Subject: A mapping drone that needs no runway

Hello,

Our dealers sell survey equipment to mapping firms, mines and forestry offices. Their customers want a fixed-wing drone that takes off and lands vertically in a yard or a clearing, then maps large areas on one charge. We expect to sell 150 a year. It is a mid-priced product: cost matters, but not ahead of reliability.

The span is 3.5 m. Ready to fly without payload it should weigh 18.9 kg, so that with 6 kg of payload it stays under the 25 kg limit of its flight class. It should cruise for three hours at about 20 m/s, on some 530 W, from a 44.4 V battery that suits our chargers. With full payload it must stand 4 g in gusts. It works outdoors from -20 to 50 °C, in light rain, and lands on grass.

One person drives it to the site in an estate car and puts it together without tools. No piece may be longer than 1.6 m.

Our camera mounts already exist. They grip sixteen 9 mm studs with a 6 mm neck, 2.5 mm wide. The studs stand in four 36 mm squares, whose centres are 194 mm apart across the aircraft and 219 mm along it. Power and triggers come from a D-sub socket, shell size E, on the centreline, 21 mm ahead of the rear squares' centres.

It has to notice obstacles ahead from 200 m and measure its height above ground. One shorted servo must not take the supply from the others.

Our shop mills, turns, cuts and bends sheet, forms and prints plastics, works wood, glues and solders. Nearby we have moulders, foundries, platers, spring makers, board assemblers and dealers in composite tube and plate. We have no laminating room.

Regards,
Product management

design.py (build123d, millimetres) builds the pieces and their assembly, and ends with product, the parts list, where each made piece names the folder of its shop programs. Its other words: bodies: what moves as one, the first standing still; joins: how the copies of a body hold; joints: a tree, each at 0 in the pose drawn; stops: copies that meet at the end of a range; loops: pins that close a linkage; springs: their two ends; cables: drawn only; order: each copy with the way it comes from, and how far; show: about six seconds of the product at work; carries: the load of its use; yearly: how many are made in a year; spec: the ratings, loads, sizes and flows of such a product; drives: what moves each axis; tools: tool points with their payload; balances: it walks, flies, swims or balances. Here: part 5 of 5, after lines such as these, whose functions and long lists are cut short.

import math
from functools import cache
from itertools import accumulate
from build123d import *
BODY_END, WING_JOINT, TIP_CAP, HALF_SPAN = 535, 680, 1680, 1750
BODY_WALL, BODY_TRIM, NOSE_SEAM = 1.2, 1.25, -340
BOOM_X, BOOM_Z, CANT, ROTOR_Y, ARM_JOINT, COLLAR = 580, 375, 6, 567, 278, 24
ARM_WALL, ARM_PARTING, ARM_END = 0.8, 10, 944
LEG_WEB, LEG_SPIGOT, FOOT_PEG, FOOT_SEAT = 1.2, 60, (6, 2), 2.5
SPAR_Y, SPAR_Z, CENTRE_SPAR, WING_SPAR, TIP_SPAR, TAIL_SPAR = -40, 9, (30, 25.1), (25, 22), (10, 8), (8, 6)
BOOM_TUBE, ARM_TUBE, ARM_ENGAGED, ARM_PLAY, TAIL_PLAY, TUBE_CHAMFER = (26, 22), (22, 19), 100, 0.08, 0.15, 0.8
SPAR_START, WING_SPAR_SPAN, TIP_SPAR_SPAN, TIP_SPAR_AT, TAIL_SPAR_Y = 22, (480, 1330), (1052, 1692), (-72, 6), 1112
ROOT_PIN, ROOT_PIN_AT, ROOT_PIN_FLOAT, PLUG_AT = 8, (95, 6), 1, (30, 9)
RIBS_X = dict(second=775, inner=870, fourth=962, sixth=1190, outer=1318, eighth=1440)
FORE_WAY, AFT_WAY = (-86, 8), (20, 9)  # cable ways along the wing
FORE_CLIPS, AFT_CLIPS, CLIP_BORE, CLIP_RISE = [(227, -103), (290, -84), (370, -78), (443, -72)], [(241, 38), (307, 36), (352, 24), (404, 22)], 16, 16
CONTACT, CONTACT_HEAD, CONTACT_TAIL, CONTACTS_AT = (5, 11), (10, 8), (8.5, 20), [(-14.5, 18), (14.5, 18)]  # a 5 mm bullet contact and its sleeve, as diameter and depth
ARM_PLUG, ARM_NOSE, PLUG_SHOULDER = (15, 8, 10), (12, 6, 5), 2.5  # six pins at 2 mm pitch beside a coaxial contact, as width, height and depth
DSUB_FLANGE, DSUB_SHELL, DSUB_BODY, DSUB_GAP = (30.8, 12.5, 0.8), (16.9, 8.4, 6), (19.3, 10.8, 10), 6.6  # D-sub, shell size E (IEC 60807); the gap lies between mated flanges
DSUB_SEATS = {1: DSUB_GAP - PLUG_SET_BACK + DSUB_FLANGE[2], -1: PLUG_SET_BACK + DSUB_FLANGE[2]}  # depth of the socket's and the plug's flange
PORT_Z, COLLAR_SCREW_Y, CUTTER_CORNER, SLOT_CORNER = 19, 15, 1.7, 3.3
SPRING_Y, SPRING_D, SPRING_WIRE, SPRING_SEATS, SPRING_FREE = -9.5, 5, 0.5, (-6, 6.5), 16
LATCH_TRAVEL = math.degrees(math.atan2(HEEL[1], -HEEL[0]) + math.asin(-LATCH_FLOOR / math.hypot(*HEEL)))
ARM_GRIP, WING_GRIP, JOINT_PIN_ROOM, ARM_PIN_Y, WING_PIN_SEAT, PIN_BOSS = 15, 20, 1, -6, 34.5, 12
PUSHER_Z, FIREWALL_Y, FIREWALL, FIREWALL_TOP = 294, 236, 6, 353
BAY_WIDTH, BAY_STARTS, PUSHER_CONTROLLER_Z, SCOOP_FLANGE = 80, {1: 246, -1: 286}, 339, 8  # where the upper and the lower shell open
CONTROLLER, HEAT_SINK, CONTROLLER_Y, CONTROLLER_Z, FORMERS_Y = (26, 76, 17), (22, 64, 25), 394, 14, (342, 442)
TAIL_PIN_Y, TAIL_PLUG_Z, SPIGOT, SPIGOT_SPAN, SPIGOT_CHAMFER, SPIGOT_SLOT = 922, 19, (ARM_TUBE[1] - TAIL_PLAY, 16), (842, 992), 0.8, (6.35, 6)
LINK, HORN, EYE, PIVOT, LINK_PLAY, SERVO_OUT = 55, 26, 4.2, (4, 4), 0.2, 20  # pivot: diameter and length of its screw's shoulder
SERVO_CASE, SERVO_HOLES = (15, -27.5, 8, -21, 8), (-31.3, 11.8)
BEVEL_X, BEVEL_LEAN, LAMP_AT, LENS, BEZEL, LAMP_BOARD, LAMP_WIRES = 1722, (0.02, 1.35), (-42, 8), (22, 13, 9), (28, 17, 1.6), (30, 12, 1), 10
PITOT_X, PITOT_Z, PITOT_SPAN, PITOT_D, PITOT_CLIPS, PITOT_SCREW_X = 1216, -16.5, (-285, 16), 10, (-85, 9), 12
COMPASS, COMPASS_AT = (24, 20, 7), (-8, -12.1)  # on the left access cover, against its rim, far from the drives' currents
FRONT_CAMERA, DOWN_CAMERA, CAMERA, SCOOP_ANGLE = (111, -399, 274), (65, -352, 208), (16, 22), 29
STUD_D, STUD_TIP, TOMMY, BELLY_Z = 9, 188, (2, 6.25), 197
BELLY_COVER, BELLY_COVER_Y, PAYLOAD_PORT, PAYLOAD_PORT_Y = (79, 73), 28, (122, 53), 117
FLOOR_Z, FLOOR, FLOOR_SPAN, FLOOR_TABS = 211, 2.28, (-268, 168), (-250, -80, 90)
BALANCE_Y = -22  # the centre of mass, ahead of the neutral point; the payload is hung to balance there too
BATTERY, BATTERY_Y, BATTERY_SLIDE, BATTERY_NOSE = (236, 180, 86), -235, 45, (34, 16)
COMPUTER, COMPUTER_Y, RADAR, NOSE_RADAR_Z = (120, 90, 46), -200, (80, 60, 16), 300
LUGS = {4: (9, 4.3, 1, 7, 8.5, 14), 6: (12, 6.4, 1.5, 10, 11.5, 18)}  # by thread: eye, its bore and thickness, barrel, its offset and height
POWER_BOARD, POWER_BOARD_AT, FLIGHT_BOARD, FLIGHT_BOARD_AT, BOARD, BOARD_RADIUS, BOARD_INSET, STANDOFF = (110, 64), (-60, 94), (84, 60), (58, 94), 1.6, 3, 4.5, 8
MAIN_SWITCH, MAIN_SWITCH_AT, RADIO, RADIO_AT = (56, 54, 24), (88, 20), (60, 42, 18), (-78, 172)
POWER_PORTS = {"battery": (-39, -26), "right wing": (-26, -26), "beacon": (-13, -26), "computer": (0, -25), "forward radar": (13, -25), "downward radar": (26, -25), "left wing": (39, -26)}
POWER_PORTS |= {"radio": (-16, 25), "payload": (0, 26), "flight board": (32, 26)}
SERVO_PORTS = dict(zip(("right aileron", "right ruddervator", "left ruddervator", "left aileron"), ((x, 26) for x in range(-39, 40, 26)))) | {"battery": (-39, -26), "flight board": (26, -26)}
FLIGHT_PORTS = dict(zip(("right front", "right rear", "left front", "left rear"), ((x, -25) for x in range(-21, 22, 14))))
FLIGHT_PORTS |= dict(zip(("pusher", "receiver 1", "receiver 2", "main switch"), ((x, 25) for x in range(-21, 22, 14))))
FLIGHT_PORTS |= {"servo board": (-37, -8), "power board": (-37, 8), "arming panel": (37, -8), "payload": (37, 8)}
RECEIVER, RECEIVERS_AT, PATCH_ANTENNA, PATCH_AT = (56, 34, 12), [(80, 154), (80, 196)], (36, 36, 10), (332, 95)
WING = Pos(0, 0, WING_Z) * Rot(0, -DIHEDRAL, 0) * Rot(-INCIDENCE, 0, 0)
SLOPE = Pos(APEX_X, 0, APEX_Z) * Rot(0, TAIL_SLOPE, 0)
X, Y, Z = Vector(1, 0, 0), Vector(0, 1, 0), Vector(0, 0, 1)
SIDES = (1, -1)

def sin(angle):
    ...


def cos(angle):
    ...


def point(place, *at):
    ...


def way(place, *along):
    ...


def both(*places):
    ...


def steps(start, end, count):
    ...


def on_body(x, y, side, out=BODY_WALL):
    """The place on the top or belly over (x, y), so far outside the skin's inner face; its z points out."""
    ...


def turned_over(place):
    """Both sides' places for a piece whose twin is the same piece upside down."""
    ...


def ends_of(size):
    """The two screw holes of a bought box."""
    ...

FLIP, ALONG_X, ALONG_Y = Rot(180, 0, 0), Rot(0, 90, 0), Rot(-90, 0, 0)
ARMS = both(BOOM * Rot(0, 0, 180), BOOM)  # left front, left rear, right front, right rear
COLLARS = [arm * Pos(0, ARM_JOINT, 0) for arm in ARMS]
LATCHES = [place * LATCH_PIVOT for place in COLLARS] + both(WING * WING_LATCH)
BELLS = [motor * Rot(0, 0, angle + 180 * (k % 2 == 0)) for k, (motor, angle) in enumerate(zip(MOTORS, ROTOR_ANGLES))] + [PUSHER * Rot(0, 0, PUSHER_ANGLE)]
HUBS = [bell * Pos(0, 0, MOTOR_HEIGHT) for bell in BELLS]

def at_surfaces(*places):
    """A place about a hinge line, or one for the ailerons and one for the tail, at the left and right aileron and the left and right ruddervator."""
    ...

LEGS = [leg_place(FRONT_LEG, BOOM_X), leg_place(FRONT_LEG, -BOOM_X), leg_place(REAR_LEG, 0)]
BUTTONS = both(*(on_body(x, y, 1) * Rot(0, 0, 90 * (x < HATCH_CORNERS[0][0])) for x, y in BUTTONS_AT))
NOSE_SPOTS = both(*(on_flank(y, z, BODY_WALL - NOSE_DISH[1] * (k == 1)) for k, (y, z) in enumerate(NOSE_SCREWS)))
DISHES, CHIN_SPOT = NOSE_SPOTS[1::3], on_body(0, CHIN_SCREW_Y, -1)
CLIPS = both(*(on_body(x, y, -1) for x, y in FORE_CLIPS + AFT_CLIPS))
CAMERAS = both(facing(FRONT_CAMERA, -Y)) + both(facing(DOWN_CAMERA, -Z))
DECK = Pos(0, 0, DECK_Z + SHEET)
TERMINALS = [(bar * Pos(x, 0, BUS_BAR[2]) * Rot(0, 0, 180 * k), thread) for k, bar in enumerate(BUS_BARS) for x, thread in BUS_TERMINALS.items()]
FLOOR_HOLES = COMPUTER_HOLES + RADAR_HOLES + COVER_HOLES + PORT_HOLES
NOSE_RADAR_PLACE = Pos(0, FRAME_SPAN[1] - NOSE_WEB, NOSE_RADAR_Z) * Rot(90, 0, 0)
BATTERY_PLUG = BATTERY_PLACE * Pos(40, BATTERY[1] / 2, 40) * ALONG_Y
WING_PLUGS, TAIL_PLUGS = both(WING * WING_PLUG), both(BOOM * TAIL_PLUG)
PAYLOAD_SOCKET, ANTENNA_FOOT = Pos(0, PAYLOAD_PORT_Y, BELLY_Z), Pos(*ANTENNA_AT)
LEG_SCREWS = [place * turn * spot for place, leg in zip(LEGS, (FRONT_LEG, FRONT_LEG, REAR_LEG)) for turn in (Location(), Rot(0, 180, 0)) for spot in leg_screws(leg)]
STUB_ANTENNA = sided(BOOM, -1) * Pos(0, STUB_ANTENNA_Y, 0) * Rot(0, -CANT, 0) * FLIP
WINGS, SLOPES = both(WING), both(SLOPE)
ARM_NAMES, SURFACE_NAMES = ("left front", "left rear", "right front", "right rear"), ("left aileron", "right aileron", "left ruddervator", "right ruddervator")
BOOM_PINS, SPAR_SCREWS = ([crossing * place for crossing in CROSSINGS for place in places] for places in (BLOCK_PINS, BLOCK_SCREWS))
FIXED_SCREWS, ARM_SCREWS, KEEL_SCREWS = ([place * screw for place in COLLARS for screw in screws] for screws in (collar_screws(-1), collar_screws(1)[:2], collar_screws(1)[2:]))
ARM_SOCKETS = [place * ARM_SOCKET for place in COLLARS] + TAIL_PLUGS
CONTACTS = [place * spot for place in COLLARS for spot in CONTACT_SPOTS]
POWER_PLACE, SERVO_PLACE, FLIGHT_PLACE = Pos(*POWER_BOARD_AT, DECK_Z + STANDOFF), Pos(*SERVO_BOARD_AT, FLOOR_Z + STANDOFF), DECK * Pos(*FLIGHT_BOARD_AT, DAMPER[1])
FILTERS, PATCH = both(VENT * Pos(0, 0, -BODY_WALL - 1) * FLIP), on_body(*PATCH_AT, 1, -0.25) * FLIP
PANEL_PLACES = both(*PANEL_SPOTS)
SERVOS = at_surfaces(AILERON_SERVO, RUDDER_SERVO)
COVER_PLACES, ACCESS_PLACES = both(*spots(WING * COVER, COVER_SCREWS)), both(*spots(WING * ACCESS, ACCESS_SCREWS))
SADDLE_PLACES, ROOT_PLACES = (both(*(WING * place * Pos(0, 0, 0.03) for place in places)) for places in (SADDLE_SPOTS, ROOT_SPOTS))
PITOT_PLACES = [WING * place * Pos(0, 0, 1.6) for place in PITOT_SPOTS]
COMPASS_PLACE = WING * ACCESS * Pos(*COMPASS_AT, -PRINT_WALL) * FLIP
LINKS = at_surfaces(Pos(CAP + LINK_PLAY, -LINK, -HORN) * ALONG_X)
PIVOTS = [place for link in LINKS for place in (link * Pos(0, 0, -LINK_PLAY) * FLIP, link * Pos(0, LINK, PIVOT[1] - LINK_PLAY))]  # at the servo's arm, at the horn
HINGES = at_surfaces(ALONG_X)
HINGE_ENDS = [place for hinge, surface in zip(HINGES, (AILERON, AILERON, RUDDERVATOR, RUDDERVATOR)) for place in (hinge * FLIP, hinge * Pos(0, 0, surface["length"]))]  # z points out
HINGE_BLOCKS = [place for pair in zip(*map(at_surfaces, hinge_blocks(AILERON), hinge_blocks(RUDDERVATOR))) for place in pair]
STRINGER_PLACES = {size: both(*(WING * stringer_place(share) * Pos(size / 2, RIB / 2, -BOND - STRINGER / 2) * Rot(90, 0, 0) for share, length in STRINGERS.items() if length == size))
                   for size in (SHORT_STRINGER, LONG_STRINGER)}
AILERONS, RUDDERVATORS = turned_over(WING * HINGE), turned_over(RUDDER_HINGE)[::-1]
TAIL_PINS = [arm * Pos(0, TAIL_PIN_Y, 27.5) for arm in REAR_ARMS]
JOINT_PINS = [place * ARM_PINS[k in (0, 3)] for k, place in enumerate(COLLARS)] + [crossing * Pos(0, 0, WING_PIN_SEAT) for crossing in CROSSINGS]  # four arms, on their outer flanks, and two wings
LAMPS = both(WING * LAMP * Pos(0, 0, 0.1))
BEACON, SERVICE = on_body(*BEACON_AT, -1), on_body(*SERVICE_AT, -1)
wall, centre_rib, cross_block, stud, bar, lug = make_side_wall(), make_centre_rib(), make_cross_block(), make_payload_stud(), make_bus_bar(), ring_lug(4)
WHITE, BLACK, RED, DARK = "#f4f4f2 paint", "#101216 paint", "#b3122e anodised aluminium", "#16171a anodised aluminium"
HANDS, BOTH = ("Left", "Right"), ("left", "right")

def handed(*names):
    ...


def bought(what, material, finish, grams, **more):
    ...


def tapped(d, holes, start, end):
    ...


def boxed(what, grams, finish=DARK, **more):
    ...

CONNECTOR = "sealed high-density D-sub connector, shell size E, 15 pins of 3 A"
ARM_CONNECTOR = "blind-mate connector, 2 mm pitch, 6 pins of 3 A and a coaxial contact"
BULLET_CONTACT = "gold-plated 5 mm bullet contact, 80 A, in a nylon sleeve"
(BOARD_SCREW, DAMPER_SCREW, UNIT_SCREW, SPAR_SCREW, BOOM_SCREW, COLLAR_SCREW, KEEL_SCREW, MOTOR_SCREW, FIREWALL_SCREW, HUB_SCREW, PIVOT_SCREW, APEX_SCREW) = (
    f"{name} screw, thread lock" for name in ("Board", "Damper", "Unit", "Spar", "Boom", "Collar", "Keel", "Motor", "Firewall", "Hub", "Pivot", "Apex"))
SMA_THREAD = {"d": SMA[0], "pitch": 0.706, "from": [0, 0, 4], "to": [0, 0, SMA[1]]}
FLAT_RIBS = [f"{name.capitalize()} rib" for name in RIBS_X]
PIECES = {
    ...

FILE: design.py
    "Vent filter": bought("open-cell filter foam disc 41 x 5", "foam", "black foam", 0.2),
    "Hatch gasket": bought("self-adhesive soft EPDM foam tape 6 x 3", "foam", "black foam", 3),
    "Disc spring": bought("five disc springs 8 x 4.2 x 0.3 in series, 2.75 free, 80 N at 2.15", "stainless steel", "stainless steel", 0.4),
    "Tail pin": bought("ball-lock pin 5 x 45", "stainless steel", "stainless steel", 11),
    "Arm pin": bought(f"ball-lock pin 5 x {ARM_GRIP}", "stainless steel", "stainless steel", 7),
    "Wing pin": bought(f"ball-lock pin 5 x {WING_GRIP}", "stainless steel", "stainless steel", 8),
    "Battery": bought("semi-solid lithium battery pack 44.4 V 42 Ah, 420 A peak, in a hard case, with protection, fuse, heater and thermistor", "plastic", "dark grey plastic", 7100),
    "Battery plug": bought("two-pole anti-spark battery plug 200 A, 400 A peak", "plastic", "yellow plastic", 38),
    "Thumb screw": bought("knurled thumb screw M4 x 95 with a pilot point and a nylon locking patch", "stainless steel", "stainless steel", 15, threads=[{"male": True, "d": 4, "pitch": 0.7, "from": [0, 0, -80], "to": [0, 0, -90]}]),
    "Main switch": boxed("latching solid-state main switch 60 V 400 A with on and off inputs, current sensor and two unswitched, fused 10 A outlets", 150),
    "Ring lug": bought("crimped ring lug M4 with a sleeved barrel", "copper", "tin", 3),
    "Main lug": bought("crimped ring lug M6 for 6 AWG, with a sleeved barrel", "copper", "tin", 8),
    "Image computer": boxed("image computer 100 TOPS, 12 V 25 W, with heat sink and fan", 420),
    "Radio": boxed("frequency-hopping data radio 900 MHz, 12 V 6 W", 70),
    "Satellite receiver": boxed("RTK satellite receiver with time pulse, event input and moving-base heading, 5 V 1 W", 30),
    "Compass": bought("three-axis CAN compass, 7.4 V 0.2 W", "plastic", "black plastic", 5),
    "Heading antenna": bought("active patch satellite antenna 36 x 36, SMA", "plastic", "black plastic", 22),
    "Forward radar": boxed("millimetre-wave radar 240 m, 12 V 3 W", 90, "black plastic", threads=tapped(3, ends_of(RADAR), 0, 10)),
    "Downward radar": boxed("millimetre-wave radar altimeter 240 m, 12 V 3 W", 95, "black plastic"),
    "Camera": bought("sealed stereo camera head, 5 V 0.5 W", "aluminium", "black plastic", 12),
    "Satellite antenna": bought("helix satellite antenna with an SMA plug and a sealing ring in its foot", "plastic", "black plastic", 26, threads=[{"male": False, **SMA_THREAD}]),
    "Antenna socket": bought("SMA socket with a two-hole flange, crimped to its lead", "brass", "brass", 3, threads=[{"male": True, **SMA_THREAD}]),
    "Radio antenna": bought("stub antenna 900 MHz, SMA", "plastic", "black plastic", 8),
    "Beacon": bought("white status beacon 7.4 V 1 W", "plastic", "#202024 plastic", 7),
    "Arming panel": bought("sealed panel with arming switch and stop button, 5 V", "plastic", "black plastic", 22),
    "Pitot probe": bought("heated pitot-static probe with CAN air-data sensor and terminator, 7.4 V 8 W, with thermostat and thermal fuse", "aluminium", DARK, 45),
    "Cable clip": bought(f"nylon cable ring {CLIP_BORE}, snap-open, screw-on", "PA6", "grey plastic", 0.8),
    "Plug": bought(CONNECTOR + ", plug", "plastic", "black plastic", 6),
    "Socket": bought(CONNECTOR + ", socket", "plastic", "black plastic", 6),
    "Arm plug": bought(ARM_CONNECTOR + ", plug", "plastic", "black plastic", 2.5),
    "Arm socket": bought(ARM_CONNECTOR + ", socket", "plastic", "black plastic", 2.5),
    "Power plug": bought(BULLET_CONTACT + ", plug", "plastic", "blue plastic", 3.5),
    "Power socket": bought(BULLET_CONTACT + ", socket", "plastic", "blue plastic", 3.5),
}
PIECES["Payload stud"]["threads"] = [{"male": True, "d": 4, "pitch": 0.7, "from": [0, 0, 1.1], "to": [0, 0, 6]}]  # set with thread lock
PIECES["Floor"]["threads"] = tapped(3, FLOOR_HOLES, 0, FLOOR)


# Bodies and joins; n counts the sides, arms or surfaces from 1


def copies(name, *numbers):
    return [f"{name}-{n}" for n in numbers]


def batch(name, n, size):
    """The n-th run of so many copies."""
    return copies(name, *range((n - 1) * size + 1, n * size + 1))


def own(n, *names):
    """The left or right side's own pieces."""
    return [f"{HANDS[n - 1]} {name}-1" for name in names]


def arm_piece(n, name):
    return f"{'Front' if n % 2 else 'Rear'} {name}-{(n + 1) // 2}"


def propeller_of(n):
    return ("Anticlockwise propeller-1", "Clockwise propeller-1", "Clockwise propeller-2", "Anticlockwise propeller-2", "Pusher propeller-1")[n - 1]


def surface_pieces(n):
    """Horn, cap, rib, both skins, the tube and the seam's tape of a control surface."""
    if n < 3:
        return [*own(n, "aileron horn"), *(f"Aileron {name}-{n}" for name in ("cap", "rib", "skin A", "skin B", "tube", "tape"))]
    return [*own(n - 2, "ruddervator horn"), f"Ruddervator cap-{n - 2}", f"Ruddervator rib-{n - 2}", *batch("Ruddervator skin", n - 2, 2), f"Ruddervator tube-{n - 2}", f"Ruddervator tape-{n - 2}"]


def lamp_pieces(n):
    return [f"{('Red', 'Green')[n - 1]} {name}-1" for name in ("lamp board", "lens")] + [f"Lamp bezel-{n}"]


def stringers(n):
    return batch("Short stringer", n, 2) + batch("Long stringer", n, 2)


def hinge_pieces(n):
    """Of a control surface's two hinges, what stays with the wing or tail."""
    return [*batch("Hinge block", n, 2), *batch("Hinge bush", n, 2), *batch("Hinge screw", n, 4)]


def joined(how, first, *others):
    return [[first, other, how] for other in others]


ROTOR_NAMES = [f"{name} rotor" for name in ARM_NAMES] + ["pusher"]
LATCH_NAMES = [f"{name} latch" for name in (*ARM_NAMES, "left wing", "right wing")]
JOINT_PIN_NAMES = [f"{name} arm pin" for name in ARM_NAMES] + ["left wing pin", "right wing pin"]
BUTTON_NAMES = [f"hatch button {n}" for n in range(1, len(BUTTONS) + 1)]
SILLS, RIMS = ([f"{name}-1" for name in handed(f"front {part}", f"rear {part}")] for part in ("sill", "rim"))
STRIPS = [f"{name}-1" for name in handed("inner strip", "outer strip", "rear strip")]
BODIES = {"airframe": ["Lower shell-1"], "hatch": ["Hatch-1", *RIMS], **{name: [f"Turn button-{n}"] for n, name in enumerate(BUTTON_NAMES, 1)}, **{name: [f"Latch-{n}"] for n, name in enumerate(LATCH_NAMES, 1)}}
BODIES |= {name: [f"Arm pin-{n}" if n < 5 else f"Wing pin-{n - 4}"] for n, name in enumerate(JOINT_PIN_NAMES, 1)}
BODIES["tail"] = ["Radio antenna-1", "Apex plate-1", *batch(APEX_SCREW, 1, 8), *batch("Apex insert", 1, 8), *hinge_pieces(3), *hinge_pieces(4)]
# Glue is epoxy in the structure. The controllers and the gasket stick by their tape, and cameras, the heading and radio antennas, compass, beacon, arming panel, pitot,
# lenses, plugs, bus bars and foams are bedded in silicone, which a blade cuts when they are changed: all of it is listed as glue
JOINS = [
    *joined("glue", "Dihedral joiner-1", "Centre spar-1", "Centre spar-2"), *joined("press", "Dihedral joiner-1", "Spar pin-1", "Spar pin-2"),
    *joined("glue", "Lower shell-1", "Upper shell-1", "Firewall-1", "Nose frame-1", "Rear leg stub-1", "Arming panel-1", "Beacon-1", "Antenna mount-1", "Left vent doubler-1", "Right vent doubler-1", *STRIPS),
    *joined("glue", "Upper shell-1", "Nose frame-1", "Antenna mount-1", "Heading antenna-1", "Air scoop-1", *SILLS, *STRIPS), *joined("glue", "Hatch gasket-1", *SILLS), *joined("glue", "Hatch-1", *RIMS),
    *(join for sill_name, first in zip(SILLS, (1, 5, 3, 7)) for join in joined("glue", sill_name, *copies("Button insert", first, first + 1))),
    *joined("glue", "Nose frame-1", "Camera-3", "Camera-4"), *joined("glue", "Nose cover-1", "Camera-1", "Camera-2"),
    *joined("press", "Deck-1", *batch("Standoff", 1, 4), *batch("Deck nut", 1, 14)), *joined("press", "Floor-1", *batch("Standoff", 2, 4), *batch("Floor nut", 1, 16)),
    *joined("press", "Battery tray-1", "Tray nut-1", "Tray nut-2"), *joined("glue", "Flight board-1", "Barometer foam-1"),
    *joined("glue", "Bus holder-1", "Bus bar-1", "Bus bar-2"), *joined("glue", "Payload port-1", "Socket-3"),
    *joined("glue", "Firewall-1", "Motor controller-5", *batch("Motor plate", 1, 2), *batch("Firewall sleeve", 1, 4)), *joined("glue", "Rear leg stub-1", "Floor-1", "Deck-1"),
    *joined("press", "Battery-1", "Battery plug-1"),  # it is plugged in by hand, and held by its spring contacts
    *joined("glue", "Access cover-1", "Compass-1"), *([f"Hinge block-{n}", f"Hinge bush-{n}", "press"] for n in range(1, len(HINGE_BLOCKS) + 1)),
    *joined("glue", "Left lower skin-1", "Pitot doubler-1", "Foot doubler-1"), *joined("glue", "Pitot probe-1", "Pitot clip-1", "Pitot foot-1"), *joined("glue", "Right fin-1", "Radio antenna-1"),
]
for n, side in enumerate(BOTH, 1):
    front, rear, upper, lower, strip, tip, fin, apex = own(n, "front fairing", "rear fairing", "upper skin", "lower skin", "nose strip", "tip cap", "fin", "apex")
    root, servo_rib, hinge_rib, doubler = own(n, "root rib", "servo rib", "hinge rib", "vent doubler")
    inside_wing = [root, servo_rib, hinge_rib, strip, tip, *(f"{name}-{n}" for name in (*FLAT_RIBS, "Wing web"))]
    inside_tail = [fin, apex, *(f"Tail {name}-{n}" for name in ("web", "rib", "nose strip"))]
    BODIES[f"{side} wing"] = [upper, lower, *inside_wing, *own(n, "servo cover"), *lamp_pieces(n), *stringers(n), *hinge_pieces(n), *batch("Servo screw", n, 2), *batch("Cover screw", n, 4),
                              *batch("Access screw", n, 4), *batch("Root screw", n, 8),
                              *(f"{name}-{n}" for name in ("Wing spar", "Tip spar", "Incidence pin", "Plug", "Servo case", "Access cover", "Wing keeper", "Wing keeper pin")),
                              *["Pitot clip-1", "Pitot foot-1", "Pitot probe-1", "Pitot doubler-1", "Foot doubler-1", *batch("Pitot screw", 1, 4), "Compass-1"] * (n == 1)]
    BODIES["tail"] += [*inside_tail, *own(n, "servo carrier"), *batch("Carrier screw", n, 2), *(f"Tail {name}-{n}" for name in ("spigot", "spar", "skin A", "skin B")),
                       f"Arm plug-{n + 4}", f"Servo case-{n + 2}", *batch("Servo screw", n + 2, 2)]
    BODIES[f"{side} tail pin"] = [f"Tail pin-{n}"]
    JOINS += [
        *joined("glue", f"Centre spar-{n}", f"Side wall-{n}", f"Cross block-{n}"),
        *joined("glue", f"Side wall-{n}", "Floor-1", "Deck-1", "Battery tray-1", "Firewall-1", "Nose frame-1", "Lower shell-1"), *joined("glue", doubler, f"Vent filter-{n}"),
        *joined("glue", f"Cross block-{n}", f"Front boom tube-{n}", f"Rear boom tube-{n}", front, rear), *joined("press", f"Cross block-{n}", *batch("Boom pin", n, 2)),
        *(join for shell in ("Lower shell-1", "Upper shell-1") for join in joined("glue", shell, f"Centre rib-{n}", f"End rib-{n}")),
        *joined("glue", front, rear, f"Latch block-{n}"), *joined("press", f"Latch block-{n}", f"Wing latch pin-{n}"), *joined("glue", rear, f"Torque pin-{n}", f"Socket-{n}"),
        *joined("glue", root, f"Wing spar-{n}", f"Incidence pin-{n}", f"Plug-{n}", f"Wing keeper-{n}"), *joined("press", f"Wing keeper-{n}", f"Wing keeper pin-{n}"), *joined("glue", servo_rib, f"Tip spar-{n}"),
        *joined("glue", upper, lower, *inside_wing, *stringers(n)), *joined("glue", lower, *inside_wing), *joined("glue", tip, *lamp_pieces(n)),
        *(join for name in stringers(n) for join in joined("glue", name, root, servo_rib, *(f"{rib}-{n}" for rib in FLAT_RIBS[:3]))),
        *(join for name in stringers(n)[2:] for join in joined("glue", name, hinge_rib, *(f"{rib}-{n}" for rib in FLAT_RIBS[3:]))),
        *joined("glue", fin, f"Tail spigot-{n}", f"Tail spar-{n}", f"Arm plug-{n + 4}"), *joined("glue", f"Tail skin A-{n}", f"Tail skin B-{n}", *inside_tail), *joined("glue", f"Tail skin B-{n}", *inside_tail),
        *joined("glue", f"Tail socket-{n}", f"Rear arm tube-{n}", f"Rear arm top-{n}", f"Rear arm bottom-{n}", f"Arm socket-{n + 4}"),
        *joined("press", apex, *batch("Apex insert", n, 4)),  # they are melted in
    ]
for n, name in enumerate(ARM_NAMES, 1):
    shaft, top, bottom = (arm_piece(n, f"arm {part}") for part in ("tube", "top", "bottom"))
    BODIES[f"{name} arm"] = [shaft, top, bottom, *(f"{part}-{n}" for part in ("Arm collar", "Arm plug", "Arm keeper pin", "Clocking pin", KEEL_SCREW, "Controller cradle", "Motor controller", "Motor mount", "Motor stator")),
                             *batch(MOTOR_SCREW, n, 4), *batch(COLLAR_SCREW, n, 2), *batch("Mount pin", n, 2), *batch("Power plug", n, 2), *[f"Tail socket-{n // 2}", f"Arm socket-{n // 2 + 4}"] * (n % 2 == 0)]
    JOINS += [*joined("glue", shaft, f"Arm collar-{n}", f"Controller cradle-{n}", f"Motor mount-{n}"), *joined("glue", f"Controller cradle-{n}", f"Motor controller-{n}", top, bottom),
              *joined("glue", top, bottom), *joined("press", f"Motor mount-{n}", *batch("Mount pin", n, 2)),
              *joined("glue", f"Fixed collar-{n}", arm_piece(n, "boom tube"), f"Arm socket-{n}", *batch("Power socket", n, 2)), *joined("press", f"Fixed collar-{n}", f"Arm latch pin-{n}"),
              *joined("glue", f"Arm collar-{n}", f"Arm plug-{n}", *batch("Power plug", n, 2)), *joined("press", f"Arm collar-{n}", f"Arm keeper pin-{n}", f"Clocking pin-{n}")]
for n, name in enumerate(ROTOR_NAMES, 1):
    BODIES[name] = [f"Motor rotor-{n}", propeller_of(n), f"Clamp plate-{n}", *batch(HUB_SCREW, n, 2)]
for n, name in enumerate(SURFACE_NAMES, 1):
    horn, cap, rib, *skins, hinge_tube, tape = surface_pieces(n)
    (at_arm, at_horn), hinge_pins = batch(PIVOT_SCREW, n, 2), batch("Hinge pin", n, 2)
    BODIES |= {name: [*surface_pieces(n), *hinge_pins, f"Horn insert-{n}", at_horn], f"{name} servo": [f"Servo arm-{n}", at_arm], f"{name} link": [f"Link rod-{n}"]}
    JOINS += [*(join for piece in (horn, cap, rib, tape) for join in joined("glue", piece, *skins)), *joined("glue", *skins), *joined("glue", horn, hinge_tube)]
    JOINS += [*joined("press", horn, hinge_pins[0]), *joined("press", cap, hinge_pins[1]), *joined("press", horn, f"Horn insert-{n}")]  # the insert is melted in


# Joints and drives


def xyz(vector):
    return [round(v, 4) for v in vector]


def joint(name, kind, on, place, axis=(0, 0, 1), moves=None, **more):
    return {"name": name, "type": kind, "on": on, "moves": moves or name, "at": xyz(place.position), "axis": xyz(way(place, *axis)), **more}


THROWS, LATCH_OPEN, TAIL_TRAVEL = (20, 20, 25, 25), round(LATCH_TRAVEL, 2), ARM_END - SPIGOT_SPAN[0] + 15
CARRIERS = ("left wing", "right wing", "tail", "tail")
JOINTS = [
    *(joint(name, "hinge", "airframe", place, holds_by=[f"Disc spring-{n}", f"Turn button-{n}"]) for n, (name, place) in enumerate(zip(BUTTON_NAMES, BUTTONS), 1)),
    joint("hatch", "slide", "airframe", Pos(on_body(0, 0, 1).position), range=[0, 120], loose=True, after={name: 90 for name in BUTTON_NAMES}),
    *(joint(name, "hinge", "airframe", place, (1, 0, 0), range=[0, LATCH_OPEN]) for name, place in zip(LATCH_NAMES, LATCHES)),
    *(joint(name, "slide", "airframe", place, range=[0, 35], loose=True) for name, place in zip(JOINT_PIN_NAMES, JOINT_PINS)),
    *(joint(f"{name} arm", "slide", "airframe", place, (0, 1, 0), range=[0, ARM_ENGAGED + 10], comes_out=True, after={f"{name} latch": LATCH_OPEN, f"{name} arm pin": 35}, holds_by=[f"Latch-{n}", f"Arm keeper pin-{n}"])
      for n, (name, place) in enumerate(zip(ARM_NAMES, COLLARS), 1)),
    *(joint(f"{side} wing", "slide", "airframe", place, range=[0, WING_JOINT - WING_SPAR_SPAN[0] + 10], comes_out=True, after={f"{side} wing latch": LATCH_OPEN, f"{side} wing pin": 35}, holds_by=[f"Latch-{n + 4}", f"Wing keeper pin-{n}"])
      for n, (side, place) in enumerate(zip(BOTH, both(WING * Pos(WING_JOINT, SPAR_Y, SPAR_Z) * ALONG_X)), 1)),
    *(joint(f"{side} tail pin", "slide", f"{side} rear arm", place, range=[0, 55], loose=True) for side, place in zip(BOTH, TAIL_PINS)),
    joint("tail", "slide", "left rear arm", ARMS[1] * Pos(0, ARM_END, 0), (0, 1, 0), range=[0, TAIL_TRAVEL], loose=True, after={f"{side} tail pin": 55 for side in BOTH}),
    *(joint(name, "hinge", on, place) for name, on, place in zip(ROTOR_NAMES, [f"{name} arm" for name in ARM_NAMES] + ["airframe"], BELLS)),
]
for name, on, throw, servo, link_place, hinge in zip(SURFACE_NAMES, CARRIERS, THROWS, SERVOS, LINKS, HINGES):
    JOINTS += [joint(f"{name} servo", "hinge", on, servo, range=[-throw, throw]), joint(f"{name} link", "hinge", f"{name} servo", link_place), joint(name, "hinge", on, hinge)]
STOPS = [{"joint": f"{name} arm", "at": 0, "between": [f"Arm collar-{n}", f"Fixed collar-{n}"]} for n, name in enumerate(ARM_NAMES, 1)]
STOPS += [{"joint": name, "at": at, "between": [f"Latch-{n}", other]} for n, name in enumerate(LATCH_NAMES, 1)
          for at, other in zip((0, LATCH_OPEN), (f"Arm keeper pin-{n}", f"Fixed collar-{n}") if n < 5 else (f"Wing keeper pin-{n - 4}", f"Latch block-{n - 4}"))]
STOPS += [{"joint": f"{side} wing", "at": 0, "between": [f"Wing keeper-{n}", f"Latch block-{n}"]} for n, side in enumerate(BOTH, 1)]
DRIVES = [{"joint": name, "by": [f"Motor stator-{n}", f"Motor rotor-{n}"], "rated": 1.9, "peak": 3.5, "speed": 42000} for n, name in enumerate(ROTOR_NAMES, 1)]
DRIVES += [{"joint": f"{name} servo", "by": [f"Servo case-{n}", f"Servo arm-{n}"], "rated": 1, "peak": 2, "speed": 400} for n, name in enumerate(SURFACE_NAMES, 1)]


# Order of assembly


def put(names, along=None, travel=40):
    return {"put": [names] if isinstance(names, str) else names, **({"from": xyz(Vector(along).normalized()), "travel": travel} if along else {})}


def each(names, places, travel=25, along=(0, 0, 1)):
    """A step for each copy, along an axis of its place."""
    return [put(name, way(place, *along), travel) for name, place in zip(names, places)]


def group(name, steps, along, travel):
    return [{"group": name, "steps": steps}, put("@" + name, along, travel)]


def motor_steps(n, along):
    return [put([f"Motor stator-{n}", f"Motor rotor-{n}"], along, 60)]


def servo_steps(n, carrier, screws, below):
    """A servo is screwed to its carrier on the bench, and goes in with it from below."""
    along, up = way(SERVOS[n - 1], 0, 0, 1), way(at_surfaces(FLIP)[n - 1], 0, 0, -1)
    bench = [put(carrier), put([f"Servo case-{n}", f"Servo arm-{n}"], up, 45), put(batch("Servo screw", n, 2), along, 8)]
    return [*group(f"{SURFACE_NAMES[n - 1]} drive", bench, below, 40), put(screws, below, 20), *link_steps(n)]


def link_steps(n):
    return [put(f"Link rod-{n}", way(at_surfaces(FLIP)[n - 1], 0, 0, 1), 40), *each(batch(PIVOT_SCREW, n, 2), PIVOTS[2 * n - 2:], 12)]


def surface_steps(n):
    """A control surface is bonded on the bench, over its tube, end caps and rib."""
    horn, cap, rib, first, second, shaft, tape = surface_pieces(n)
    place, along = (AILERONS + RUDDERVATORS)[n - 1], way(HINGES[n - 1], 0, 0, 1)
    return [put(horn), put(shaft, along, 20), put(rib, along, 270), put(cap, along, 20), put(first, way(place, 0, 0, 1), 50), put(second, way(place, 0, 0, -1), 50),
            put(tape, way(place, 0, -1, 0), 15), put(f"Horn insert-{n}", way(LINKS[n - 1], 0, 0, 1), 10)]


def hinged_steps(n):
    """A control surface gets its pins and hinge blocks on the bench, and goes in with them from below."""
    bench, below = surface_steps(n), way(HINGE_BLOCKS[2 * n - 1], 0, 0, -1)
    for k in (2 * n - 1, 2 * n):
        out = way(HINGE_ENDS[k - 1], 0, 0, 1)
        bench += [put(f"Hinge pin-{k}", out, 20), *group(f"hinge {k}", [put(f"Hinge block-{k}"), put(f"Hinge bush-{k}", -out, 10)], out, 10)]
    return [*group(f"{SURFACE_NAMES[n - 1]} shell", bench, below, 40), put(batch("Hinge screw", n, 4), below, 15)]


def arm_steps(n):
    arm = ARMS[n - 1]
    across_arm, out, up = way(arm, 1, 0, 0), way(arm, 0, 1, 0), way(arm, 0, 0, 1)
    steps = [put(f"Arm collar-{n}"), put(f"Arm keeper pin-{n}", across_arm, 40), put([f"Clocking pin-{n}", f"Arm plug-{n}", *batch("Power plug", n, 2)], -out, 30), put(arm_piece(n, "arm tube"), out, 130),
             *each(batch(COLLAR_SCREW, n, 2), ARM_SCREWS[2 * n - 2:]), put(f"{KEEL_SCREW}-{n}", -up, 20),
             put(f"Controller cradle-{n}", out, 620), put(f"Motor mount-{n}", out, 400), put(batch("Mount pin", n, 2), up, 35)]
    if n % 2 == 0:
        steps += [put(f"Tail socket-{n // 2}", out, 280), put(f"Arm socket-{n // 2 + 4}", out, 20)]
    return steps + [put(arm_piece(n, "arm bottom"), -up, 50), put(arm_piece(n, "arm top"), up, 90), put(f"Motor controller-{n}", up, 40), *motor_steps(n, up), put(batch(MOTOR_SCREW, n, 4), -up, 45)]


def wing_steps(n):
    frame, side = WINGS[n - 1], SIDES[n - 1]
    out, fore, up, below = way(frame, side, 0, 0), way(frame, 0, -1, 0), way(frame, 0, 0, 1), way(ACCESS_PLACES[4 * n - 4], 0, 0, 1)
    root, servo_rib, hinge_rib, tip, upper, lower, cover, strip = own(n, "root rib", "servo rib", "hinge rib", "tip cap", "upper skin", "lower skin", "servo cover", "nose strip")
    slid = lambda *names: [put(f"{name.capitalize()} rib-{n}", out, TIP_SPAR_SPAN[1] - RIBS_X[name] + 10) for name in names]
    steps = [put(f"Wing spar-{n}"), put(root, -out, 270), put([f"Incidence pin-{n}", f"Plug-{n}"], -out, 40), *slid("second", "inner", "fourth"),
             put(servo_rib, out, 380), put(f"Tip spar-{n}", out, 20), *slid("sixth", "outer", "eighth"), put(hinge_rib, out, 150), put(tip, out, 40), put(strip, fore, 20),
             put(lower, -up, 70), *each(batch("Root screw", n, 8), ROOT_PLACES[8 * n - 8:], 15), put(f"Wing web-{n}", up, 50), *[put(["Pitot doubler-1", "Foot doubler-1"], up, 40)] * (n == 1),
             *each(stringers(n), [place for places in STRINGER_PLACES.values() for place in places[2 * n - 2:2 * n]], 15, (0, 1, 0)), put(upper, up, 60),
             *group(f"{BOTH[n - 1]} keeper", [put(f"Wing keeper-{n}"), put(f"Wing keeper pin-{n}", fore, 30)], up, 30),
             *hinged_steps(n), *servo_steps(n, cover, batch("Cover screw", n, 4), way(COVER_PLACES[4 * n - 4], 0, 0, 1)),
             *(group("compass cover", [put("Access cover-1"), put("Compass-1", -below, 15)], below, 25) if n == 1 else [put("Access cover-2", below, 25)]),
             put(batch("Access screw", n, 4), below, 25), *each(lamp_pieces(n), [LAMPS[n - 1]] * 3)]
    return steps + [put(["Pitot clip-1", "Pitot foot-1"], -up, 30), *each(batch("Pitot screw", 1, 4), PITOT_PLACES), put("Pitot probe-1", fore, 200)] * (n == 1)

def tail_steps(n):
    up, rise = way(SLOPES[n - 1], -SIDES[n - 1], 0, 0), way(turned_over(SLOPE)[n - 1], 0, 0, 1)
    fin, apex, carrier = own(n, "fin", "apex", "servo carrier")
    return [put(fin), put([f"Tail spigot-{n}", f"Arm plug-{n + 4}"], -Y, 70), put(f"Tail spar-{n}", up, 40), put(f"Tail rib-{n}", up, 290),
            *group(f"{BOTH[n - 1]} apex", [put(apex), put(batch("Apex insert", n, 4), -Z, 15)], up, 50), put(f"Tail nose strip-{n}", -Y, 20),
            put(f"Tail skin B-{n}", -rise, 60), put(f"Tail web-{n}", rise, 40), put(f"Tail skin A-{n}", rise, 60), *hinged_steps(n + 2),
            *servo_steps(n + 2, carrier, batch("Carrier screw", n, 2), way(SLOPES[n - 1], 0, 0, -1))]


def latch_step(n):
    """A latch goes in with its hook raised over the keeper's pin."""
    place = LATCHES[n - 1]
    return {**put(f"Latch-{n}", way(place, 0, 0, 1), 25), "turn": {"at": xyz(place.position), "axis": xyz(way(place, 1, 0, 0)), "angle": 20}}


def leg_steps(n, leg, foot):
    down = way(LEGS[n - 1], 0, 1, 0)
    return [put(leg, down, LEG_SPIGOT + 10), *each(batch("Leg screw", n, 4), LEG_SCREWS[4 * n - 4:], 15), put(foot, down, 10), put(batch("Foot screw", n, 2), down, 15)]


OUTWARD = [way(frame, side, 0, 0) for frame, side in zip(WINGS, SIDES)]
DECK_STEPS = [put("Deck-1"), put([*batch("Standoff", 1, 4), *batch("Deck nut", 1, 14)], -Z, 15), put(batch("Damper", 1, 4), Z), put(["Power board-1", "Flight board-1"], Z), put("Barometer foam-1", Z),
              put([*batch(BOARD_SCREW, 1, 4), *batch(DAMPER_SCREW, 1, 4)], Z),
              put(["Main switch-1", "Radio-1", "Satellite receiver-1", "Satellite receiver-2", "Bus holder-1"], Z), put(batch(UNIT_SCREW, 1, 10), Z), put(batch("Bus bar", 1, 2), Z),
              *(put([*batch(branch, 1, 6), *batch(main, 1, 2)], Z) for branch, main in (("Ring lug", "Main lug"), ("Terminal washer", "Main washer"), ("Terminal screw", "Main screw"))),
              put("Bus cover-1", Z), put(batch("Bus cover screw", 1, 2), Z)]
FLOOR_STEPS = [put("Floor-1"), put(batch("Floor nut", 1, 16), Z, 10), put(batch("Standoff", 2, 4), -Z, 15), put(["Image computer-1", "Servo board-1", "Downward radar-1"], Z),
               put([*copies(UNIT_SCREW, 11, 12, 13, 14, 21, 22), *batch(BOARD_SCREW, 2, 4)], Z, 60)]
PUSHER_STEPS = [put("Firewall-1"), put(batch("Firewall sleeve", 1, 4), Y, 10), put("Motor plate-1", -Y, 10), put(["Motor plate-2", "Motor controller-5"], Y, 10),
                put(batch("Motor spacer", 1, 4), Y, 10), *motor_steps(5, Y), put(batch(FIREWALL_SCREW, 1, 4), -Y, 55)]
SHELL_STEPS = [put("Lower shell-1"), put("Left vent doubler-1", (-1, 0, 0.3), 30), put("Right vent doubler-1", (1, 0, 0.3), 30), *each(batch("Vent filter", 1, 2), FILTERS, 10),
               *each(batch("Cable clip", 1, 16), CLIPS, 10, (0, 0, -1)), *each([*batch("Clip screw", 1, 16), "Arming panel-1", "Beacon-1"], [*CLIPS, SERVICE, BEACON]), put(STRIPS, Z, 30)]
BELLY_STEPS = [put(["Belly cover-1", "Payload port-1"], -Z), put(copies(UNIT_SCREW, 15, 16, 17, 18), -Z), put("Socket-3", -Z), put(batch("Payload stud", 1, 16), -Z, 30)]
ORDER = [
    put("Dihedral joiner-1"), put("Centre spar-1", OUTWARD[0], 120), put("Centre spar-2", OUTWARD[1], 120), put(batch("Spar pin", 1, 2), Y), put("Side wall-1", OUTWARD[0], 580),
    *group("avionics deck", DECK_STEPS, -X, 300), *group("payload floor", FLOOR_STEPS, -X, 300), *group("tray", [put("Battery tray-1"), put(batch("Tray nut", 1, 2), -Z, 10)], -X, 300),
    *group("pusher drive", PUSHER_STEPS, -X, 300), put("Side wall-2", OUTWARD[1], 580),
    *group("nose", [put("Nose frame-1"), put("Forward radar-1", -Y), put(copies(UNIT_SCREW, 19, 20), Y, 20), put("Nose screw-7", way(CHIN_SPOT, 0, 0, 1), 15)], -Y, 60),
    *(step for n, out in enumerate(OUTWARD, 1) for step in (put(f"Centre rib-{n}", out, 310), put(f"End rib-{n}", out, 180), put(f"Cross block-{n}", out, 130), put(f"Spar saddle-{n}", out, 40))),
    put(batch("Front boom tube", 1, 2), -Y, 50), put(batch("Rear boom tube", 1, 2), Y, 50), *each(batch(SPAR_SCREW, 1, 4), SPAR_SCREWS), *each(batch("Boom pin", 1, 4), BOOM_PINS, 35),
    put([f"{hand} front fairing-1" for hand in HANDS], -Y, 260), put([f"{hand} rear fairing-1" for hand in HANDS], Y, 330),
    *(put(f"Torque pin-{n}", -out, 35) for n, out in enumerate(OUTWARD, 1)), *each(batch("Latch block", 1, 2), LATCHES[4:]),
    *each(batch("Saddle screw", 1, 8), SADDLE_PLACES, 15), put(copies("Fixed collar", 1, 3), -Y, 60), put(copies("Fixed collar", 2, 4), Y, 60), *each(batch(BOOM_SCREW, 1, 8), FIXED_SCREWS),
    *each([*batch("Socket", 1, 2), *batch("Arm socket", 1, 4), *batch("Power socket", 1, 8)], WING_PLUGS + ARM_SOCKETS[:4] + CONTACTS, 25, (0, 0, -1)),
    *group("belly", SHELL_STEPS, -Z, 220), put("Rear leg stub-1", -Z, 80),
    *group("back", [put("Upper shell-1"), *(put(name, -Z) for name in (*SILLS, "Heading antenna-1", "Antenna mount-1")), put(["Hatch gasket-1", "Air scoop-1"], Z),
                    *each(batch("Button insert", 1, 8), BUTTONS, 15)], Z, 150),
    put("Antenna socket-1", Z, 25), put(batch("Antenna screw", 1, 2), Z, 25), put("Satellite antenna-1", Z, 20),
    put(copies("Camera", 3, 4), Z, 40), *group("nose cover", [put("Nose cover-1"), put(copies("Camera", 1, 2), Y)], -Y, 130), *each(batch("Nose screw", 1, 6), NOSE_SPOTS, 15),
    put("Left vent panel-1", (1, 0, -0.3), 30), put("Right vent panel-1", (-1, 0, -0.3), 30), *each(batch("Panel screw", 1, 8), PANEL_PLACES, 15), *BELLY_STEPS,
    *leg_steps(1, "Front leg-1", "Front foot-1"), *leg_steps(2, "Front leg-2", "Front foot-2"), *leg_steps(3, "Rear leg-1", "Rear foot-1"),
    *(step for n, (name, arm) in enumerate(zip(ARM_NAMES, ARMS), 1) for step in group(f"{name} arm", arm_steps(n), way(arm, 0, 1, 0), ARM_ENGAGED + 10)),
    *(step for n, side in enumerate(BOTH, 1) for step in group(f"{side} wing", wing_steps(n), OUTWARD[n - 1], 220)),
    *each(batch("Latch spring", 1, 6), LATCHES), *map(latch_step, range(1, 7)), *each(batch("Arm latch pin", 1, 4), LATCHES, 40, (1, 0, 0)), put(batch("Wing latch pin", 1, 2), way(WING, 0, -1, 0), 30),
    *each([*batch("Arm pin", 1, 4), *batch("Wing pin", 1, 2)], JOINT_PINS, 35),
    *group("tail", [{"group": "left tail half", "steps": tail_steps(1)}, put("@left tail half"), *group("right tail half", [*tail_steps(2), put("Radio antenna-1", way(STUB_ANTENNA, 0, 0, 1), 20)], -X, 40),
                    put("Apex plate-1", -Z, 20), put(batch(APEX_SCREW, 1, 8), -Z, 15)], Y, TAIL_TRAVEL),
    *each(batch("Tail pin", 1, 2), TAIL_PINS, 55),
    {"put": ["Battery-1"], "path": [[0, BATTERY_SLIDE, 0], [0, 0, 160]]}, put(batch("Thumb screw", 1, 2), Z, 130), {"put": ["Battery plug-1"], "path": [[0, 14, 0], [0, 0, 120]]},
    *group("hatch", [put("Hatch-1"), *(put(name, -Z) for name in RIMS)], Z, 60),
    *(step for name in ("Turn button", "Disc spring", "Button screw") for step in each(batch(name, 1, len(BUTTONS)), BUTTONS, 18)),
    *(put(names, way(hub, 0, 0, 1), 60) for n, hub in enumerate(HUBS, 1) for names in (propeller_of(n), f"Clamp plate-{n}", batch(HUB_SCREW, n, 2))),
]


# Cables


def cable(d, colour, *runs):
    """runs: a body, and its points. At each point the cable heads along the shorter leg."""
    stops = [(body, Vector(p)) for body, points in runs for p in points]
    legs = [(b - a) / (b - a).length ** 3 for (_, a), (_, b) in zip(stops, stops[1:])]
    heads = [(a + b).normalized() for a, b in zip([legs[0], *legs], [*legs, legs[-1]])]
    return {"d": d, "finish": f"{colour} rubber", "through": [[body, [round(v, 1) for v in p], xyz(head)] for (body, p), head in zip(stops, heads)]}


def inside(d, colour, *points):
    return cable(d, colour, ("airframe", points))


def at(place, *points):
    return [point(place, *p) for p in points]


def on_side(side, points):
    return [Vector(side * p.X, p.Y, p.Z) for p in map(Vector, points)]


def lug(k, shift=0):
    place, thread = TERMINALS[k]
    offset, height = LUGS[thread][4:]
    return at(place, (shift, -offset, height), (shift, -offset, height + 2))


def port(board, spot):
    return at(board * Pos(*spot, BOARD), (0, 0, 0.5), (0, 0, 6))


def power_port(name):
    return port(POWER_PLACE, POWER_PORTS[name])


def servo_port(name):
    return port(SERVO_PLACE, SERVO_PORTS[name])


def flight_port(name):
    return port(FLIGHT_PLACE, FLIGHT_PORTS[name])


def outlet(x, y):
    return at(DECK * Pos(*MAIN_SWITCH_AT), (x, y, MAIN_SWITCH[2]), (x, y, MAIN_SWITCH[2] + 6))


def servo_lead(name, side):
    return servo_port(name) + on_side(side, [(abs(SERVO_PORTS[name][0]) + 6, -42, 268), (84, -14, 298)])


def centre_way(fore, dy, dz):
    """From the left side wall, through the clips and the centre rib, into the boom's fairing."""
    wall = [(95, -42, 302), (128, -46, 304), (165, -66, 322), (198, -92, 338)] if fore else [(95, 30, 302), (128, 32, 304), (168, 35, 322), (205, 37, 343)]
    rings = [point(on_body(x, y, -1), 0, 0, -BODY_WALL - CLIP_RISE) for x, y in (FORE_CLIPS if fore else AFT_CLIPS)]
    return [Vector(p) + Vector(0, dy, dz) for p in (*wall, *rings, point(WING, BODY_END - 20, *(FORE_WAY if fore else AFT_WAY)), point(WING, BODY_END + 6, (FORE_WAY if fore else AFT_WAY)[0], 12))]


def boom_way(n, x, seat_x, seat_z=PORT_Z, depth=ARM_PLUG[2]):
    """Along the boom's tube to a socket in the collar, and from the arm's plug out of its collar; x is counted outward."""
    out, start = SIDES[(n - 1) // 2] * (-1 if n % 2 else 1), -FORE_WAY[0] if n % 2 else AFT_WAY[0]
    along = [(u, y, PORT_Z + 0.5) for u, y in ((x / 2 - 14, start + 14 - x / 2), (x, start + 55), (x, 180))]
    along += [(seat_x, ARM_JOINT + y, seat_z) for y in (-COLLAR - 8, -depth, depth, COLLAR + 2)]
    points = at(ARMS[n - 1], *((out * u, y, z) for u, y, z in along))
    return points[:-2], points[-2:], out


PORT_TOP = BELLY_Z + DSUB_SEATS[1] + DSUB_BODY[2]
SOCKET_BACK, PLUG_BACK = (WING_JOINT - side * (DSUB_SEATS[side] + DSUB_BODY[2]) for side in SIDES)
CABLES = [
    inside(8, "red", *at(BATTERY_PLUG, (9, 0, 18), (9, 0, 24)), (58, -82, 304), (90, -45, 275), (104, -14, 264), (104, -7, 263.5)),
    inside(8, "red", *outlet(-8, -22), *((56 + 24 * cos(t), -3, 283 + 24 * sin(t)) for t in steps(30, 150, 4)), *lug(3)[::-1]),
    inside(8, "black", *at(BATTERY_PLUG, (-9, 0, 18), (-9, 0, 24)), (31, -30, 314), *((32, 16.5 + 28 * sin(t), 286 + 28 * cos(t)) for t in steps(0, 66, 3)), *lug(7)[::-1]),
    *(inside(4, colour, *lug(k, 1.5), (x - 12, 66, 302), (x + 6, 140, 304), (x + 44, 205, z - 18), (64, 236, z - 12), (54, 250, z - 3), (CONTROLLER[1] / 2, 251, z))
      for colour, k, x, z in (("red", 1, 3, PUSHER_CONTROLLER_Z + 2), ("black", 5, 9, PUSHER_CONTROLLER_Z - 3))),
    inside(2, "red", *outlet(12, -18), (76, 14, 316), (0, 22, 324), (-70, 42, 300), *(p - X * 2.5 for p in power_port("battery")[::-1])),
    inside(2, "black", *lug(5, -1.5), (-62, 54, 296), *(p + X * 2.5 for p in power_port("battery")[::-1])),
    inside(2, "red", *outlet(6, -22), (84, -20, 290), (10, -66, 268), (-38, -94, 246), *(p - X * 2.5 for p in servo_port("battery")[::-1])),
    inside(2, "black", *lug(5), (-24, 14, 300), (-26, -40, 284), (-35, -92, 246), *(p + X * 2.5 for p in servo_port("battery")[::-1])),
    inside(2.5, "grey", *flight_port("servo board"), (16, 60, 298), (14, -14, 296), (24, -88, 250), *servo_port("flight board")[::-1]),
    *(inside(d, colour, (-CONTROLLER[1] / 2, 251, PUSHER_CONTROLLER_Z + x), (-56 - x, 255, 328 + x), (-52 - x, 272, 306 + x), (-40, 280.5, PUSHER_Z + x + 2), (-27, 280.5, PUSHER_Z + x))
      for d, colour, x in ((3, "black", -5), (3, "black", -1.5), (3, "black", 2), (2, "grey", 5))),
    inside(2.5, "grey", *flight_port("pusher"), (30, 150, 296), (50, 205, 310), (58, 238, 318), (51, 250, 328), (CONTROLLER[1] / 2, 251, PUSHER_CONTROLLER_Z - 8)),
    inside(4, "grey", *power_port("flight board"), (-4, 111, 294), *flight_port("power board")[::-1]),
    inside(2.5, "grey", *flight_port("main switch"), (86, 88, 290), (94, 58, 266), (94, 47, 262)),
    inside(3, "grey", *flight_port("receiver 1"), (53, 125, 281), (58, 135, 283), (63, 144, 273), (64, 146, 263.5)),
    inside(3, "grey", *flight_port("receiver 2"), (65, 150, 290), (64, 184, 274), (64, 188, 263.5)),
    inside(2.5, "grey", *flight_port("arming panel"), (106, 70, 298), (128, 56, 304), (175, 32, 335), (225, 8, 364), (252, 2, 363), *at(SERVICE, (0, 0, -12))),
    inside(3, "grey", *power_port("radio"), (-77, 133, 284), (-78, 146, 279), (-78, 156, 269.5)),
    inside(3, "grey", *power_port("payload"), (-50, 136, 288), (-34, 152, 272), (-30, 152, 250), (-18, 137, 239), (-7, 122, 229), (-5, PAYLOAD_PORT_Y, PORT_TOP + 3), (-5, PAYLOAD_PORT_Y, PORT_TOP)),
    inside(2.5, "grey", *flight_port("payload"), (84, 126, 296), (46, 146, 290), (33, 154, 270), (30, 152, 250), (18, 137, 239), (7, 122, 229), (5, PAYLOAD_PORT_Y, PORT_TOP + 3), (5, PAYLOAD_PORT_Y, PORT_TOP)),
    inside(3, "blue", (20, COMPUTER_Y + COMPUTER[1] / 2, 226), (24, -140, 226), (64, -110, 228), (66, -20, 230), (40, 70, 232), (6, 108, 232), (0, PAYLOAD_PORT_Y, PORT_TOP + 3), (0, PAYLOAD_PORT_Y, PORT_TOP)),
    inside(4, "grey", *power_port("computer"), (-62, 30, 302), (-66, -22, 280), (-66, -60, 248), (-60, -112, 232), (-24, -138, 226), (-20, COMPUTER_Y + COMPUTER[1] / 2, 226)),
    inside(3, "grey", *power_port("downward radar"), (-42, 30, 308), (-69, -24, 283), (-71, -80, 244), (-70, -256, 236), (-56, -280, 224), (-RADAR[0] / 2, -282, 222)),
    inside(3, "grey", *power_port("forward radar"), (-48, 30, 312), (-72, -24, 286), (-76, -80, 250), (-76, -262, 246), (-34, -312, 247), (-6, -337, 254), *at(NOSE_RADAR_PLACE, (0, -RADAR[1] / 2 - 4, 8), (0, -RADAR[1] / 2, 8))),
    inside(2.5, "grey", *power_port("beacon"), (-92, 20, 310), (-108, -44, 312), (-128, -56, 313), (-190, -68, 350), (-300, -70, 373), (-320, -74, 368), *at(BEACON, (0, 0, -14), (0, 0, -8))),
    inside(2.5, "black", *at(ANTENNA_FOOT, (0, 0, -9), (3, 0, -17), (11, 0.5, -20), (32, 8, -18)), (-240, 60, 360), (-170, 70, 330), (-128, 84, 312), (0, 130, 312), (84, 146, 282), (92, 146, 263.5)),
    inside(2.5, "black", *at(PATCH, (-PATCH_ANTENNA[0] / 2, 0, 5)), (280, 90, 364), (240, 84, 358), (170, 80, 330), (128, 92, 312), (104, 150, 292), (97, 184, 276), (96, 188, 263.5)),
]
for n, side in enumerate(SIDES, 1):
    name, front, rear, wing = BOTH[n - 1], 2 * n - 1, 2 * n, f"{BOTH[n - 1]} wing"
    CABLES += [inside(2.5, "grey", *at(CAMERAS[n - 1], (0, 0, -CAMERA[1]), (0, 0, -28)), *on_side(side, [(96, -336, 262), (46, -256, 234), (44, COMPUTER_Y - COMPUTER[1] / 2, 234)])),
               inside(2.5, "grey", *at(CAMERAS[n + 1], (0, 0, -CAMERA[1]), (0, 0, -23)), *on_side(side, [(62, -334, 246), (26, -256, 234), (24, COMPUTER_Y - COMPUTER[1] / 2, 234)]))]
    for k in (front, rear):
        arm = f"{ARM_NAMES[k - 1]} arm"
        poles = [(4, colour, lug(first - 2 * (n - 1), side), dy, -3.6, x, (*spot, CONTACT_TAIL[1]))
                 for colour, first, dy, x, spot in zip(("red", "black"), (2, 6), (-2.1, 2.1), (-9, 9), CONTACTS_AT)]
        for d, colour, start, dy, dz, x, seat in (*poles, (2.5, "grey", flight_port(ARM_NAMES[k - 1]), -4.3, 0.4, -4, (-3,))):
            boom, collar, out = boom_way(k, x, *seat)
            CABLES += [inside(d, colour, *start, *on_side(side, centre_way(k == front, dy, dz)), *boom),
                       cable(d, colour, (arm, collar + at(ARMS[k - 1], (out * x, 338, 21), (out * x, CONTROLLER_Y - CONTROLLER[1] / 2, 21))))]
        CABLES += [cable(d, colour, (arm, at(ARMS[k - 1], (x, CONTROLLER_Y + CONTROLLER[1] / 2, 21), (x, 450, 21), (x, 520, 19.5), (x, ROTOR_Y - 27.5, 19.5))))
                   for d, colour, x in ((3, "black", -5), (3, "black", -1.5), (3, "black", 2), (2, "grey", 5))]
    tail_leads = [(3, "grey", servo_lead(f"{name} ruddervator", side), 3.6, 0.6, 3)] + [(2, "black", [(-98, 160, 269.5), (-99, 156, 280), (-100, 110, 300)], -0.4, 0.2, 0)] * (side < 0)
    for d, colour, start, dy, dz, x in tail_leads:
        boom, collar, out = boom_way(rear, x, x)
        out *= 1 if d > 2 else -1
        around = [(11.5, 324, 12), *((15.3, y, 7) for y in FORMERS_Y), (25, 530, 6), (25, 596, 6), (14, 670, 16), (10, 700, 19), (7, 800, 18), (7, 900, 18.5), (5.6, TAIL_PIN_Y, TAIL_PLUG_Z),
                  (3, ARM_END - ARM_PLUG[2] + 0.3, TAIL_PLUG_Z)]
        CABLES += [inside(d, colour, *start, *on_side(side, centre_way(False, dy, dz)), *boom), cable(d, colour, (f"{name} rear arm", collar + at(ARMS[rear - 1], *((out * u, y, z) for u, y, z in around))))]
    root, knee = at(ARMS[rear - 1], (0, ARM_END + ARM_PLUG[2] + 0.3, TAIL_PLUG_Z), (0, 975, TAIL_PLUG_Z + 1)), at(SLOPE, (612, 1062, -6), (592, 1074, 0))
    CABLES += [
        cable(3, "grey", ("tail", root + on_side(side, [(BOOM_X, 1015, 420), (BOOM_X, 1046, 466), *knee]) + at(SERVOS[n + 1], (0, -10, -26), (0, -10, SERVO_CASE[3])))),
        *(inside(3, "grey", *start, *on_side(side, centre_way(False, dy, 4.4) + at(WING, (BOOM_X, 24 + dy, 26), (636, PLUG_AT[0] + dy, 11), (SOCKET_BACK, PLUG_AT[0] + dy, PLUG_AT[1]))))
          for start, dy in ((servo_lead(f"{name} aileron", side), 2), (power_port(wing), -2))),
        cable(3, "grey", (wing, on_side(side, at(WING, (PLUG_BACK, 30, 11), (720, 29, 11), (RIBS_X["inner"], 14, 11), (RIBS_X["fourth"], -1, 12), (1060, -5, 11), (1078, -5, 11)))
                          + at(SERVOS[n - 1], (0, SERVO_CASE[1] - 9, -14), (0, SERVO_CASE[1], -14)))),
        cable(2, "grey", (wing, on_side(side, at(WING, (PLUG_BACK, 24, 11), (720, 23, 11), (RIBS_X["inner"], 6, 12), (RIBS_X["fourth"], -6, 11), (1060, -12, 13), (RIBS_X["sixth"], -2, 9),
                                                 (RIBS_X["outer"], 2, 7), (RIBS_X["eighth"], 0, 7), (1565, -12, 6.5), (TIP_CAP + 4, -20, 6))) + at(LAMPS[n - 1], (0, LAMP_WIRES, -8), (0, LAMP_WIRES, 0)))),
    ]
CABLES += [cable(2, "black", ("tail", at(ARMS[3], (3, ARM_END + ARM_PLUG[2] + 0.3, TAIL_PLUG_Z), (4, 985, TAIL_PLUG_Z)) + at(STUB_ANTENNA, (0, 0, -2), (0, 0, 8)))),
           cable(2.5, "grey", ("left wing", at(WING, (PLUG_BACK, 36, 8), (720, 36, 8), (RIBS_X["inner"], 34, 7), (RIBS_X["fourth"], 27, 5))
                               + at(COMPASS_PLACE, (-COMPASS[0] / 2 - 8, 0, 5), (-COMPASS[0] / 2, 0, 4.5)))),
           cable(3, "grey", ("left wing", at(WING, (PLUG_BACK, 26, 6.5), (720, 25, 6), (RIBS_X["inner"], 8, 6), (RIBS_X["fourth"], -5, 6), (1060, -10, 6), (RIBS_X["sixth"], 6, 8),
                                             (PITOT_X - 10, 8, 8), (PITOT_X, PITOT_CLIPS[1], -2), (PITOT_X, PITOT_CLIPS[1], PITOT_Z + PITOT_D / 2))))]

SPIN = dict(zip(ROTOR_NAMES, (1, -1, -1, 1)))


def flight(lift, push, roll, pitch, seconds):
    throws = (roll, roll, pitch, -pitch)
    return {"move": {**{name: hand * 360 * lift for name, hand in SPIN.items()}, "pusher": -360 * push, **{f"{name} servo": t for name, t in zip(SURFACE_NAMES, throws)}}, "seconds": seconds, "steady": True}


product = {
    "name": "Fixed-wing VTOL mapping drone",
    "yearly": 150,
    "pieces": PIECES,
    "bodies": BODIES,
    "joins": JOINS,
    "joints": JOINTS,
    "stops": STOPS,
    "loops": [{"between": [f"{name} link", name], "at": xyz(point(place, 0, LINK, 0)), "axis": xyz(way(place, 0, 0, 1))} for name, place in zip(SURFACE_NAMES, LINKS)],
    "springs": [{"copy": f"Latch spring-{n}", "from": ["airframe", xyz(point(place, 0, SPRING_Y, SPRING_SEATS[0]))], "to": [name, xyz(point(place, 0, SPRING_Y, SPRING_SEATS[1]))]}
                for n, (name, place) in enumerate(zip(LATCH_NAMES, LATCHES), 1)],
    "drives": DRIVES,
    "tools": [{"on": "Floor-1", "at": [0, BALANCE_Y, FLOOR_Z], "payload_kg": 6}],
    "carries": [{"on": batch("Payload stud", 1, 16), "newtons": 59}],
    "balances": True,
    # Battery rail: 44.4 V (50.4 full), 100 A in hover and 360 A for seconds with all five drives at their peak, from the pack over 6 AWG leads through the main switch to two
    #   covered bus bars. From their lugs a red and a black 12 AWG lead run to each of the five 80 A motor controllers, those in the arms through two 80 A bullet contacts. Each controller
    #   drives its motor over three phase leads, reads its Hall encoder over a fourth, brakes it electrically, and takes its command from a port of the flight board.
    # Power board and servo board are fed from the main switch's unswitched outlets and the negative bar: they are on once the pack is plugged in, and stay on when the drives are cut.
    # 7.4 V, 5 A, four times, from the servo board: each servo (3 A stalled) has a current-limited converter of its own, and its own PWM line from the flight board.
    # 12 V, 3.5 A, from the power board: image computer and its fan (it feeds the four cameras), both radars, radio. A second 12 V rail, 2 A: payload socket.
    # 7.4 V, 2 A, from the power board: the beacon, and through each wing's plug the lamp board and, on the left, compass and pitot, each on a twisted lead of its own.
    # 5 V, 1 A, from the power board: flight board, and from its ports both satellite receivers, the arming panel and the main switch's control.
    # CAN, 250 kbit/s: one line from the flight board (terminated) over the power board to the pitot (terminated); compass, radars, radio and computer hang on stubs under 0.6 m.
    # Payload socket: 12 V; trigger, exposure event and time pulse from the flight board and the first receiver; Ethernet to the image computer.
    # Coaxial leads: from the helix antenna's socket to the first receiver and from the heading antenna to the second, 665 apart, and from the radio through the right arm and tail plugs to the stub antenna.
    # Stop: the main switch latches, so a broken lead changes nothing. The stop button on the arming panel drives its off input, and so cuts all five drives; the ground station does the same by radio.
    # Board plugs: one series a voltage: XT30 for the battery rail, Nano-Fit for 12 V, Micro-Fit for 7.4 V, GH for 5 V and signals, where each kind of port, and each of the five drives, has a pin count of its own.
    # The plugs at the leads' ends, and the spare length on which a servo, controller or motor comes out, are left out
    "cables": CABLES,
    "order": ORDER,
    "show": [{"light": True, "seconds": 0.4}, flight(0, 0, 20, 25, 0.6), flight(0, 0, -20, -25, 0.8), flight(4, 0, 0, 0, 1.6), flight(7, 3, 0, 12, 1.2), flight(7, 6, 15, -10, 1), flight(7, 8, 0, 0, 0.8)],
    "spec": {"size": [2 * HALF_SPAN, None, None], "grams": 18900, "volts": 44.4, "watts": 530, "run_hours": 3, "use": "outdoor", "celsius": [-20, 50]},
}
